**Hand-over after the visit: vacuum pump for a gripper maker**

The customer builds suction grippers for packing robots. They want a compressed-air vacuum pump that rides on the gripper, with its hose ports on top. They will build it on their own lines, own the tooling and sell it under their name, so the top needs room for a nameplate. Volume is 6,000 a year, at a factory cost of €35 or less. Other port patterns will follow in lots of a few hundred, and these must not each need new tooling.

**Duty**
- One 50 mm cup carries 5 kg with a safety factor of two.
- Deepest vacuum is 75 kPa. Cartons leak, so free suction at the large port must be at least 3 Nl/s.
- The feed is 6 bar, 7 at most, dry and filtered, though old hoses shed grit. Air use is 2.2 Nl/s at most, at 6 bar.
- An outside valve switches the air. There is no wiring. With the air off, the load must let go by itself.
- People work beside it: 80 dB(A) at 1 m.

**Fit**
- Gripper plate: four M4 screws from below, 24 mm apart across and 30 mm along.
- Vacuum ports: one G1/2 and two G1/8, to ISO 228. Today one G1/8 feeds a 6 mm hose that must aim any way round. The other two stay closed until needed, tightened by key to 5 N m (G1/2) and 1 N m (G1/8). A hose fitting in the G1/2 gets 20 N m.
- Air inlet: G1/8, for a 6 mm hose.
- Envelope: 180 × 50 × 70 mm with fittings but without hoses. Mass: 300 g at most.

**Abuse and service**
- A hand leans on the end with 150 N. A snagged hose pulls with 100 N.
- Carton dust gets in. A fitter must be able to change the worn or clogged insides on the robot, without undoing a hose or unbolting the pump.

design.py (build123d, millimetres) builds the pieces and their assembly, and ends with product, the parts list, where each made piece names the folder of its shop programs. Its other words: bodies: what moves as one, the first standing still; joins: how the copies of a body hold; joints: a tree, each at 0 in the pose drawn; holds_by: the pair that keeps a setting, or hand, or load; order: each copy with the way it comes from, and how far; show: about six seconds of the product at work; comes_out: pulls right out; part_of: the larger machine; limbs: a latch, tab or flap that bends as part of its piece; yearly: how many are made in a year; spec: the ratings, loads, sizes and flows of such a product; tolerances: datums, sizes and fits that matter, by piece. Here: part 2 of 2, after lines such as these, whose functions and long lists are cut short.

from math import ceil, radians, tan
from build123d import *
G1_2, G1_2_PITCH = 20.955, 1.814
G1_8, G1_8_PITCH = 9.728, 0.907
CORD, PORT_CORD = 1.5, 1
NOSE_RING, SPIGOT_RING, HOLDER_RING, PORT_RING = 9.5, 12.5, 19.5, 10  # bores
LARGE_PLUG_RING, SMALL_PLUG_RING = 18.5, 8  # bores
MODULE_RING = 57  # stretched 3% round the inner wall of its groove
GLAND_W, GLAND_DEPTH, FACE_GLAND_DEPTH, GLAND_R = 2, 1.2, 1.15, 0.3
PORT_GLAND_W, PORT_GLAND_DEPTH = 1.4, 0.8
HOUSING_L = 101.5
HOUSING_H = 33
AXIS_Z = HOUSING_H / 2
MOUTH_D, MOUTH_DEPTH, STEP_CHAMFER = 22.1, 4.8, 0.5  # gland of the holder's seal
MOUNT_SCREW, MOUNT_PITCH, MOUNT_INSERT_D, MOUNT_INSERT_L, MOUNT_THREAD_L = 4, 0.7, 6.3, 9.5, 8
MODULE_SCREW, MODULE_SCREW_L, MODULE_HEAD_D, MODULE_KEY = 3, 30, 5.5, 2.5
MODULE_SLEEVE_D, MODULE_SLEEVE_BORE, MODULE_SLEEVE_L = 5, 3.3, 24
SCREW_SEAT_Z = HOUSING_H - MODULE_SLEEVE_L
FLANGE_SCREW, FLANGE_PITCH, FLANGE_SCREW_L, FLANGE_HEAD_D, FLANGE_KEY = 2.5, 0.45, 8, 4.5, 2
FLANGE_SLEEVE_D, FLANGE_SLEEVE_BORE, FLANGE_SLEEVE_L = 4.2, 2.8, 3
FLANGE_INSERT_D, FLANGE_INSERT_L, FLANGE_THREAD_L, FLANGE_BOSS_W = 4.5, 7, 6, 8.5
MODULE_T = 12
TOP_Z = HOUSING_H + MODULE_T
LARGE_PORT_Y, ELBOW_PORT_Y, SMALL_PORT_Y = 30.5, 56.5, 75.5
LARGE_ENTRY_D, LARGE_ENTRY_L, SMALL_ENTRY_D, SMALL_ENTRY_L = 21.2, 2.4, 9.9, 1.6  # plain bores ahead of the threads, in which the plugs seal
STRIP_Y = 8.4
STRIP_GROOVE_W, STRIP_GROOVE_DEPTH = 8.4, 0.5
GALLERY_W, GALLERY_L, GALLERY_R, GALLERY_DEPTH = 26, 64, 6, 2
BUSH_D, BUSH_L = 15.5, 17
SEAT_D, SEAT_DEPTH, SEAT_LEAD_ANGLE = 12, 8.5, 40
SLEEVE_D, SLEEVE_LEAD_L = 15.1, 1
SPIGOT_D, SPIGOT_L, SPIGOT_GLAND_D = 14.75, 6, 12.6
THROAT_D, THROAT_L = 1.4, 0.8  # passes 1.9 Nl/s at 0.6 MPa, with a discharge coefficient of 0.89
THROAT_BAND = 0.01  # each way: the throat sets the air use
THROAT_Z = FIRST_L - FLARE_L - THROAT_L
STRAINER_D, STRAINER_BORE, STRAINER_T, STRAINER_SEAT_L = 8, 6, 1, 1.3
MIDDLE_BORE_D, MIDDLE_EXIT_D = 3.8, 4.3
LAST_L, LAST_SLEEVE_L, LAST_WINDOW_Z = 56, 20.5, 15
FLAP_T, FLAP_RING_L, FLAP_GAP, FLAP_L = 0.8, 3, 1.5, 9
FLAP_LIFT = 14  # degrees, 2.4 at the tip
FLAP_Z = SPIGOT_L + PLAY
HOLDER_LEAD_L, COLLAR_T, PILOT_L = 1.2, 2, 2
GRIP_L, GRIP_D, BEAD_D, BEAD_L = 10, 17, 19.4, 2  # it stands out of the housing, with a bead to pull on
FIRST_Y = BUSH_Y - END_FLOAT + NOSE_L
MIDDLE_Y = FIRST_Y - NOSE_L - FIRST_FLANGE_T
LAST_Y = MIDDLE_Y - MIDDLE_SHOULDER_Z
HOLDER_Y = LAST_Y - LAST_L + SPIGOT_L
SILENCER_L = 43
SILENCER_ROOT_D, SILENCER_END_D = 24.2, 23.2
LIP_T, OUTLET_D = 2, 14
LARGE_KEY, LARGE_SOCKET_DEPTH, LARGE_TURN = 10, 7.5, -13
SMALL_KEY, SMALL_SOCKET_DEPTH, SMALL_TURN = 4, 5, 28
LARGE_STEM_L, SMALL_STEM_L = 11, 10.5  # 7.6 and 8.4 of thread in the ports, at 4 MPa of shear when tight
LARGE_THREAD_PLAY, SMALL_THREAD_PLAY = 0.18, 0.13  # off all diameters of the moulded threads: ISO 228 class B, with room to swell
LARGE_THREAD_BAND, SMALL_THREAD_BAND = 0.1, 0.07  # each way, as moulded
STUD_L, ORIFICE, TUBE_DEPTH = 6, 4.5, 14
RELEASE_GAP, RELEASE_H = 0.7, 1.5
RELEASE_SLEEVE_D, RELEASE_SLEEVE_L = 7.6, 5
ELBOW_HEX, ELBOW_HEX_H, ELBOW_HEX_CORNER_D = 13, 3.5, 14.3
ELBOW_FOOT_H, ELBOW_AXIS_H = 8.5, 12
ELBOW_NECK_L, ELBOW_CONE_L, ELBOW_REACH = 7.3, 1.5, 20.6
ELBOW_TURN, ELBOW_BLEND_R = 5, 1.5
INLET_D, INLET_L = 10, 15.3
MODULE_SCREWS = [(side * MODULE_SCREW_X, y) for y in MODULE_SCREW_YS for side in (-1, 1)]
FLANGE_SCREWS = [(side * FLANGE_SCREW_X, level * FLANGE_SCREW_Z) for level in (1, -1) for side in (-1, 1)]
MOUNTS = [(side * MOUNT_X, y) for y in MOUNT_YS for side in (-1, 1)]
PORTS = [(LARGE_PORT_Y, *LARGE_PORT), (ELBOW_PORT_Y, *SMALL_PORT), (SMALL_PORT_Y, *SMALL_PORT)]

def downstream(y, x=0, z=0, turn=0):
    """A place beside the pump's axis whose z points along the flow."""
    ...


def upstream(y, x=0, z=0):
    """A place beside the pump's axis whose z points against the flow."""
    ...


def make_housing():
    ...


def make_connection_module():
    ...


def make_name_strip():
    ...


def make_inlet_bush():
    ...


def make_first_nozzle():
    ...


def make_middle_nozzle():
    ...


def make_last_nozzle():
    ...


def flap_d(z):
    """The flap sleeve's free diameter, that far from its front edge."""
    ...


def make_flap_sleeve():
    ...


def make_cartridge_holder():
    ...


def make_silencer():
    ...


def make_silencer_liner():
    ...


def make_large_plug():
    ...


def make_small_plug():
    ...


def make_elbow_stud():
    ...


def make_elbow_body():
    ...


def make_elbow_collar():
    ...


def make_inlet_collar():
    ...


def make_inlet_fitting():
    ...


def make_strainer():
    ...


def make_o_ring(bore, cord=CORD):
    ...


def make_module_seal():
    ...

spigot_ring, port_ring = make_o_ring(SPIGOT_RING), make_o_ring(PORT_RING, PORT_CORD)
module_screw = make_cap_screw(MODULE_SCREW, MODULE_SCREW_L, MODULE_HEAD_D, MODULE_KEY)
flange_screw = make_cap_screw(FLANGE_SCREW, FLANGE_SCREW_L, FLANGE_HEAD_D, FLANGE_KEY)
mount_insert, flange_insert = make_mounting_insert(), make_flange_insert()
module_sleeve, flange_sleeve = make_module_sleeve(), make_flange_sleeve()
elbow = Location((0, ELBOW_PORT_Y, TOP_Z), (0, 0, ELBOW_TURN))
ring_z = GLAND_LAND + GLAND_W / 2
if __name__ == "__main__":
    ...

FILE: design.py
    assembly = Compound(children=[
        Location((0, 0, 0)) * make_housing(),  # Housing-1
        downstream(HOUSING_L) * make_inlet_bush(),  # Inlet bush-1
        *[Location((x, y, 0)) * mount_insert for x, y in MOUNTS],  # Mounting insert
        *[upstream(0, x, z) * flange_insert for x, z in FLANGE_SCREWS],  # Flange insert
        *[Location((x, y, SCREW_SEAT_Z)) * module_sleeve for x, y in MODULE_SCREWS],  # Module sleeve
        downstream(FIRST_Y - STRAINER_SEAT_L + STRAINER_T / 2) * make_strainer(),  # Strainer-1
        downstream(FIRST_Y) * make_first_nozzle(),  # First nozzle-1
        downstream(FIRST_Y - ring_z) * make_o_ring(NOSE_RING),  # Nose O-ring-1
        downstream(MIDDLE_Y, turn=90) * make_middle_nozzle(),  # Middle nozzle-1
        downstream(LAST_Y) * make_last_nozzle(),  # Last nozzle-1
        downstream(LAST_Y - FLAP_Z) * make_flap_sleeve(),  # Flap sleeve-1
        *[downstream(end + ring_z) * spigot_ring for end in (LAST_Y - SPIGOT_L, HOLDER_Y - SPIGOT_L)],  # Spigot O-ring
        downstream(HOLDER_Y, turn=90) * make_cartridge_holder(),  # Cartridge holder-1
        downstream((COLLAR_T + MOUTH_DEPTH) / 2) * make_o_ring(HOLDER_RING),  # Holder O-ring-1
        downstream(0) * make_silencer(),  # Silencer-1
        downstream(-GRIP_L) * make_silencer_liner(),  # Silencer liner-1
        *[downstream(0, x, z) * flange_sleeve for x, z in FLANGE_SCREWS],  # Flange sleeve
        *[downstream(-FLANGE_SLEEVE_L, x, z) * flange_screw for x, z in FLANGE_SCREWS],  # Flange screw
        Location((0, 0, HOUSING_H)) * make_connection_module(),  # Connection module-1
        Location((0, 0, HOUSING_H - FACE_GLAND_DEPTH / 2)) * make_module_seal(),  # Module O-ring-1
        *[Location((x, y, SCREW_SEAT_Z), (180, 0, 0)) * module_screw for x, y in MODULE_SCREWS],  # Module screw
        Location((0, STRIP_Y, TOP_Z - STRIP_GROOVE_DEPTH)) * make_name_strip(),  # Name strip-1
        Location((0, LARGE_PORT_Y, TOP_Z), (0, 0, LARGE_TURN)) * make_large_plug(),  # Large plug-1
        Location((0, LARGE_PORT_Y, TOP_Z - LARGE_ENTRY_L + CORD / 2)) * make_o_ring(LARGE_PLUG_RING),  # Large plug O-ring-1
        Location((0, SMALL_PORT_Y, TOP_Z), (0, 0, SMALL_TURN)) * make_small_plug(),  # Small plug-1
        Location((0, SMALL_PORT_Y, TOP_Z - SMALL_ENTRY_L + PORT_CORD / 2)) * make_o_ring(SMALL_PLUG_RING, PORT_CORD),  # Small plug O-ring-1
        Location((0, ELBOW_PORT_Y, TOP_Z)) * make_elbow_stud(),  # Elbow stud-1
        Location((0, ELBOW_PORT_Y, TOP_Z + PORT_GLAND_DEPTH / 2)) * port_ring,  # Port O-ring-1
        elbow * make_elbow_body(),  # Elbow body-1
        elbow * Location((ELBOW_REACH, 0, ELBOW_AXIS_H), (0, 90, 0)) * make_elbow_collar(),  # Elbow collar-1
        upstream(HOUSING_L) * make_inlet_fitting(),  # Inlet fitting-1
        upstream(HOUSING_L + PORT_GLAND_DEPTH / 2) * port_ring,  # Port O-ring-2
        upstream(HOUSING_L + INLET_L) * make_inlet_collar(),  # Inlet collar-1
    ])

ELBOW = "push-in elbow G1/8, 6 mm tube, swivelling, nickel-plated brass, 10 bar"
INLET = "push-in pneumatic fitting G1/8, 6 mm tube, straight, slim, nickel-plated brass, 10 bar"
BRASS = {"material": "brass", "finish": "brass"}
ELBOW_MOUTH = (Location((0, ELBOW_PORT_Y, TOP_Z), (0, 0, ELBOW_TURN)) * Location((ELBOW_REACH, 0, ELBOW_AXIS_H))).position
ELBOW_WAY = Vector(1, 0, 0).rotate(Axis.Z, ELBOW_TURN)
FLAP_ROOT_Y, FLAP_ROOT_R = LAST_Y - FLAP_Z - FLAP_RING_L, (flap_d(FLAP_RING_L) - FLAP_T) / 2


def copies(name, count):
    return [f"{name}-{n + 1}" for n in range(count)]


def male(d, pitch, length, neck=0):
    return [{"male": True, "d": d, "pitch": pitch, "from": [0, 0, -neck], "to": [0, 0, -length]}]


def female(d, pitch, start, end):
    return {"male": False, "d": d, "pitch": pitch, "from": start, "to": end}


MOULDED_IN = ["Inlet bush-1", *copies("Mounting insert", 4), *copies("Flange insert", 4), *copies("Module sleeve", 4)]

# The air jet is the only drive: there is no motor, cable or board.
# Worked out for a feed of 0.6 MPa, not measured: it draws about 4 Nl/s freely, 0.75 at 40 kPa and 0.4 at 60, and reaches a little over 75 kPa.
# The flaps are wide open at about 0.5 kPa and shut at about 25 kPa of vacuum. With the air off, the chamber fills through the silencer and the load drops.
# With the silencer off, the cartridge is drawn out whole by the holder's bead, strainer and all.
product = {
    "name": "Two-stage vacuum pump with low connection module",
    "yearly": 6000,
    "part_of": "robot vacuum gripper",
    "pieces": {
        "Housing": {"folder": "housing", "material": "PA6-GF30", "finish": "#222222 plastic"},
        "Inlet bush": {"folder": "inlet_bush", "material": "brass C360", "finish": "brass",
                       "threads": [female(G1_8, G1_8_PITCH, [0, 0, 0], [0, 0, BUSH_L - SEAT_DEPTH])]},
        "Connection module": {"folder": "connection_module", "material": "aluminium 6063-T6", "finish": "black anodised",
                              "threads": [female(d, pitch, [0, y, MODULE_T - entry_l], [0, y, GALLERY_DEPTH]) for y, d, pitch, _, entry_l in PORTS]},
        "Name strip": {"folder": "name_strip", "material": "aluminium 5052-H32", "finish": "aluminium"},
        "First nozzle": {"folder": "first_nozzle", "material": "aluminium 6061-T6", "finish": "aluminium"},
        "Middle nozzle": {"folder": "middle_nozzle", "material": "PA6-GF30", "finish": "grey plastic"},
        "Last nozzle": {"folder": "last_nozzle", "material": "PA6-GF30", "finish": "grey plastic"},
        "Flap sleeve": {"folder": "flap_sleeve", "material": "rubber NBR", "finish": "black rubber"},
        "Cartridge holder": {"folder": "cartridge_holder", "material": "PA6-GF30", "finish": "#222222 plastic"},
        "Silencer": {"folder": "silencer", "material": "PA6-GF30", "finish": "#2a2a2a plastic"},
        "Silencer liner": {"folder": "silencer_liner", "material": "foam", "finish": "grey foam"},  # open-cell polyurethane
        "Large plug": {"folder": "large_plug", "material": "PA6-GF30", "finish": "#303030 plastic", "threads": male(G1_2, G1_2_PITCH, LARGE_STEM_L, LARGE_ENTRY_L)},
        "Small plug": {"folder": "small_plug", "material": "PA6-GF30", "finish": "#303030 plastic", "threads": male(G1_8, G1_8_PITCH, SMALL_STEM_L, SMALL_ENTRY_L)},
        "Elbow stud": {"bought": ELBOW, "material": "brass", "finish": "nickel", "grams": 7, "threads": male(G1_8, G1_8_PITCH, STUD_L)},
        "Elbow body": {"bought": ELBOW, "material": "brass", "finish": "nickel", "grams": 9.5},
        "Elbow collar": {"bought": ELBOW, "material": "brass", "finish": "nickel", "grams": 1.5},
        "Inlet fitting": {"bought": INLET, "material": "brass", "finish": "nickel", "grams": 8, "threads": male(G1_8, G1_8_PITCH, STUD_L)},
        "Inlet collar": {"bought": INLET, "material": "brass", "finish": "nickel", "grams": 1.3},
        "Strainer": {"bought": f"press-in filter screen {STRAINER_D} x {STRAINER_T}, rimmed, stainless mesh", "material": "stainless steel 304", "finish": "stainless steel", "grams": 0.2},
        "Nose O-ring": {"bought": f"ORING {NOSE_RING}x{CORD}", "material": "rubber NBR"},
        "Spigot O-ring": {"bought": f"ORING {SPIGOT_RING}x{CORD}", "material": "rubber NBR"},
        "Holder O-ring": {"bought": f"ORING {HOLDER_RING}x{CORD}", "material": "rubber NBR"},
        "Large plug O-ring": {"bought": f"ORING {LARGE_PLUG_RING}x{CORD}", "material": "rubber NBR"},
        "Small plug O-ring": {"bought": f"ORING {SMALL_PLUG_RING}x{PORT_CORD}", "material": "rubber NBR"},
        "Port O-ring": {"bought": f"ORING {PORT_RING}x{PORT_CORD}", "material": "rubber NBR"},
        "Module O-ring": {"bought": f"O-ring {MODULE_RING} x {CORD}, NBR 70, laid in its groove", "material": "rubber NBR", "finish": "black rubber", "grams": 0.4},
        "Module screw": {"bought": f"ISO4762 M{MODULE_SCREW}x{MODULE_SCREW_L}", "finish": "stainless steel"},
        "Flange screw": {"bought": f"ISO4762 M{FLANGE_SCREW}x{FLANGE_SCREW_L}", "finish": "blackened steel"},
        "Flange insert": {"bought": f"moulded-in threaded insert M{FLANGE_SCREW}, closed end, knurled, {FLANGE_INSERT_D} x {FLANGE_INSERT_L}", **BRASS, "grams": 0.6,
                          "threads": [female(FLANGE_SCREW, FLANGE_PITCH, [0, 0, 0], [0, 0, FLANGE_THREAD_L])]},
        "Mounting insert": {"bought": f"moulded-in threaded insert M{MOUNT_SCREW}, closed end, knurled, {MOUNT_INSERT_D} x {MOUNT_INSERT_L}", **BRASS, "grams": 1.6,
                            "threads": [female(MOUNT_SCREW, MOUNT_PITCH, [0, 0, 0], [0, 0, MOUNT_THREAD_L])]},
        "Module sleeve": {"bought": f"moulded-in headed compression limiter for M{MODULE_SCREW}, knurled, {MODULE_SLEEVE_D} x {MODULE_SLEEVE_L}", **BRASS, "grams": 2.3},
        "Flange sleeve": {"bought": f"headed compression limiter for M{FLANGE_SCREW}, knurled, {FLANGE_SLEEVE_D} x {FLANGE_SLEEVE_L}", **BRASS, "grams": 0.25},
    },
    "bodies": {
        "pump": ["Housing-1"],
        "elbow": ["Elbow body-1"],
        "elbow collar": ["Elbow collar-1"],
        "inlet collar": ["Inlet collar-1"],
        "large plug": ["Large plug-1", "Large plug O-ring-1"],
        "small plug": ["Small plug-1", "Small plug O-ring-1"],
    },
    "joins": [
        *[[insert, "Housing-1", "overmould"] for insert in MOULDED_IN],
        *[[sleeve, "Silencer-1", "press"] for sleeve in copies("Flange sleeve", 4)],
        ["Name strip-1", "Connection module-1", "glue"],
        ["Strainer-1", "First nozzle-1", "press"],
        ["First nozzle-1", "Middle nozzle-1", "snap"],
        ["Middle nozzle-1", "Last nozzle-1", "snap"],
        ["Cartridge holder-1", "Last nozzle-1", "snap"],
    ],
    "joints": [
        {"name": "elbow swivel", "type": "hinge", "on": "pump", "moves": "elbow", "at": [0, ELBOW_PORT_Y, TOP_Z + ELBOW_HEX_H], "axis": [0, 0, 1],
         "holds_by": ["Elbow stud-1", "Elbow body-1"]},  # by the friction of the fitting's own swivel seal
        {"name": "elbow release", "type": "slide", "on": "elbow", "moves": "elbow collar", "at": ELBOW_MOUTH, "axis": -ELBOW_WAY, "range": [0, RELEASE_GAP]},
        {"name": "inlet release", "type": "slide", "on": "pump", "moves": "inlet collar", "at": [0, HOUSING_L + INLET_L, AXIS_Z], "axis": [0, -1, 0], "range": [0, RELEASE_GAP]},
        {"name": "large plug", "type": "screw", "on": "pump", "moves": "large plug", "at": [0, LARGE_PORT_Y, TOP_Z], "axis": [0, 0, 1],
         "pitch": G1_2_PITCH, "range": [0, 360 * LARGE_STEM_L / G1_2_PITCH], "comes_out": True},
        {"name": "small plug", "type": "screw", "on": "pump", "moves": "small plug", "at": [0, SMALL_PORT_Y, TOP_Z], "axis": [0, 0, 1],
         "pitch": G1_8_PITCH, "range": [0, 360 * SMALL_STEM_L / G1_8_PITCH], "comes_out": True},
    ],
    "limbs": [
        {"name": f"{name} flap", "of": "Flap sleeve-1", "box": [[-SLEEVE_D, min(0, side * SLEEVE_D), FLAP_RING_L + FLAP_GAP / 2], [SLEEVE_D, max(0, side * SLEEVE_D), LAST_SLEEVE_L]],
         "at": [0, FLAP_ROOT_Y - FLAP_GAP / 2, AXIS_Z + side * FLAP_ROOT_R], "axis": [side, 0, 0], "range": [0, FLAP_LIFT]}
        for name, side in (("upper", 1), ("lower", -1))
    ],
    "order": [
        {"put": MOULDED_IN},
        {"put": ["Housing-1"], "from": [0, -1, 0], "travel": 20},  # it is moulded round them
        {"group": "first", "steps": [
            {"put": ["First nozzle-1"]},
            {"put": ["Strainer-1"], "from": [0, 1, 0], "travel": 5},
            {"put": ["Nose O-ring-1"], "from": [0, 1, 0], "travel": 8}]},
        {"group": "middle", "steps": [
            {"put": ["Middle nozzle-1"]},
            {"put": ["Spigot O-ring-1"], "from": [0, -1, 0], "travel": 20}]},
        {"group": "holder", "steps": [
            {"put": ["Cartridge holder-1"]},
            {"put": ["Holder O-ring-1"], "from": [0, 1, 0], "travel": 30}]},
        {"group": "cartridge", "steps": [
            {"put": ["Last nozzle-1"]},
            {"put": ["Spigot O-ring-2"], "from": [0, -1, 0], "travel": 8},
            {"put": ["Flap sleeve-1"], "from": [0, 1, 0], "travel": 35},
            {"put": ["@middle"], "from": [0, 1, 0], "travel": 35},
            {"put": ["@first"], "from": [0, 1, 0], "travel": 20},
            {"put": ["@holder"], "from": [0, -1, 0], "travel": 22}]},
        {"put": ["@cartridge"], "from": [0, -1, 0], "travel": 100},
        {"group": "silencer", "steps": [
            {"put": ["Silencer-1"]},
            {"put": copies("Flange sleeve", 4), "from": [0, -1, 0], "travel": 10},
            {"put": ["Silencer liner-1"], "from": [0, 1, 0], "travel": 50}]},
        {"put": ["@silencer"], "from": [0, -1, 0], "travel": 15},
        {"put": copies("Flange screw", 4), "from": [0, -1, 0], "travel": 15},
        {"put": ["Module O-ring-1"], "from": [0, 0, 1], "travel": 15},
        {"put": ["Connection module-1"], "from": [0, 0, 1], "travel": 20},
        {"put": copies("Module screw", 4), "from": [0, 0, -1], "travel": 45},
        {"group": "inlet", "steps": [
            {"put": ["Inlet fitting-1", "Inlet collar-1"]},
            {"put": ["Port O-ring-2"], "from": [0, -1, 0], "travel": 10}]},
        {"put": ["@inlet"], "from": [0, 1, 0], "travel": 12},
        {"group": "elbow", "steps": [
            {"put": ["Elbow stud-1", "Elbow body-1", "Elbow collar-1"]},
            {"put": ["Port O-ring-1"], "from": [0, 0, -1], "travel": 10}]},
        {"put": ["@elbow"], "from": [0, 0, 1], "travel": 12},
        {"group": "large plug", "steps": [
            {"put": ["Large plug-1"]},
            {"put": ["Large plug O-ring-1"], "from": [0, 0, -1], "travel": 14}]},
        {"put": ["@large plug"], "from": [0, 0, 1], "travel": 30},
        {"group": "small plug", "steps": [
            {"put": ["Small plug-1"]},
            {"put": ["Small plug O-ring-1"], "from": [0, 0, -1], "travel": 10}]},
        {"put": ["@small plug"], "from": [0, 0, 1], "travel": 28},
        {"put": ["Name strip-1"], "from": [0, 0, 1], "travel": 10},
    ],
    "show": [
        {"move": {"large plug": 1080, "small plug": 1800}, "seconds": 0.8},
        {"move": {"large plug": 0, "small plug": 0}, "seconds": 0.8},
        {"move": {"elbow swivel": 360}, "seconds": 2},
        {"move": {"elbow release": RELEASE_GAP, "inlet release": RELEASE_GAP}, "seconds": 0.4},
        {"move": {"elbow release": 0, "inlet release": 0}, "seconds": 0.4},
        {"move": {"upper flap": FLAP_LIFT, "lower flap": FLAP_LIFT}, "seconds": 0.6},
        {"move": {"upper flap": 0, "lower flap": 0}, "seconds": 1},
    ],
    "tolerances": {
        "First nozzle": {"features": [{"at": [THROAT_D / 2, 0, THROAT_Z + THROAT_L / 2], "size": [-THROAT_BAND, THROAT_BAND]}]},
        "Large plug": {"features": [{"at": [0, 0, -LARGE_STEM_L / 2], "d": G1_2 - LARGE_THREAD_PLAY, "size": [-LARGE_THREAD_BAND, LARGE_THREAD_BAND]}]},
        "Small plug": {"features": [{"at": [0, 0, -SMALL_STEM_L / 2], "d": G1_8 - SMALL_THREAD_PLAY, "size": [-SMALL_THREAD_BAND, SMALL_THREAD_BAND]}]},
    },
    "spec": {
        "size": [None, 160, None],
        "grams": 250,
        "mates": [["Connection module-1", "G1/2"], ["Connection module-1", "G1/8"], ["Inlet bush-1", "G1/8"]],
        "loads": [
            {"in": "Inlet bush-1", "bar": 7},
            {"on": "Silencer-1", "newtons": 150, "way": [0, 0, -1], "at": [0, LIP_T - SILENCER_L, AXIS_Z + SILENCER_END_D / 2]},  # a hand leans on it
            {"on": "Elbow body-1", "newtons": 100, "way": ELBOW_WAY, "at": ELBOW_MOUTH - RELEASE_SLEEVE_L * ELBOW_WAY},  # a snagged hose
            {"joint": "large plug", "newton_metres": 5},
            {"joint": "small plug", "newton_metres": 1},
        ],
        "flows": [
            {"of": "air", "bar": 6, "in": [0, HOUSING_L + INLET_L - 1, AXIS_Z], "out": [0, 1 - SILENCER_L, AXIS_Z], "bore": THROAT_D},
            {"of": "air", "bar": -0.75, "in": ELBOW_MOUTH - ELBOW_WAY, "out": [0, 1 - SILENCER_L, AXIS_Z], "bore": MIDDLE_BORE_D},
        ],
    },
}
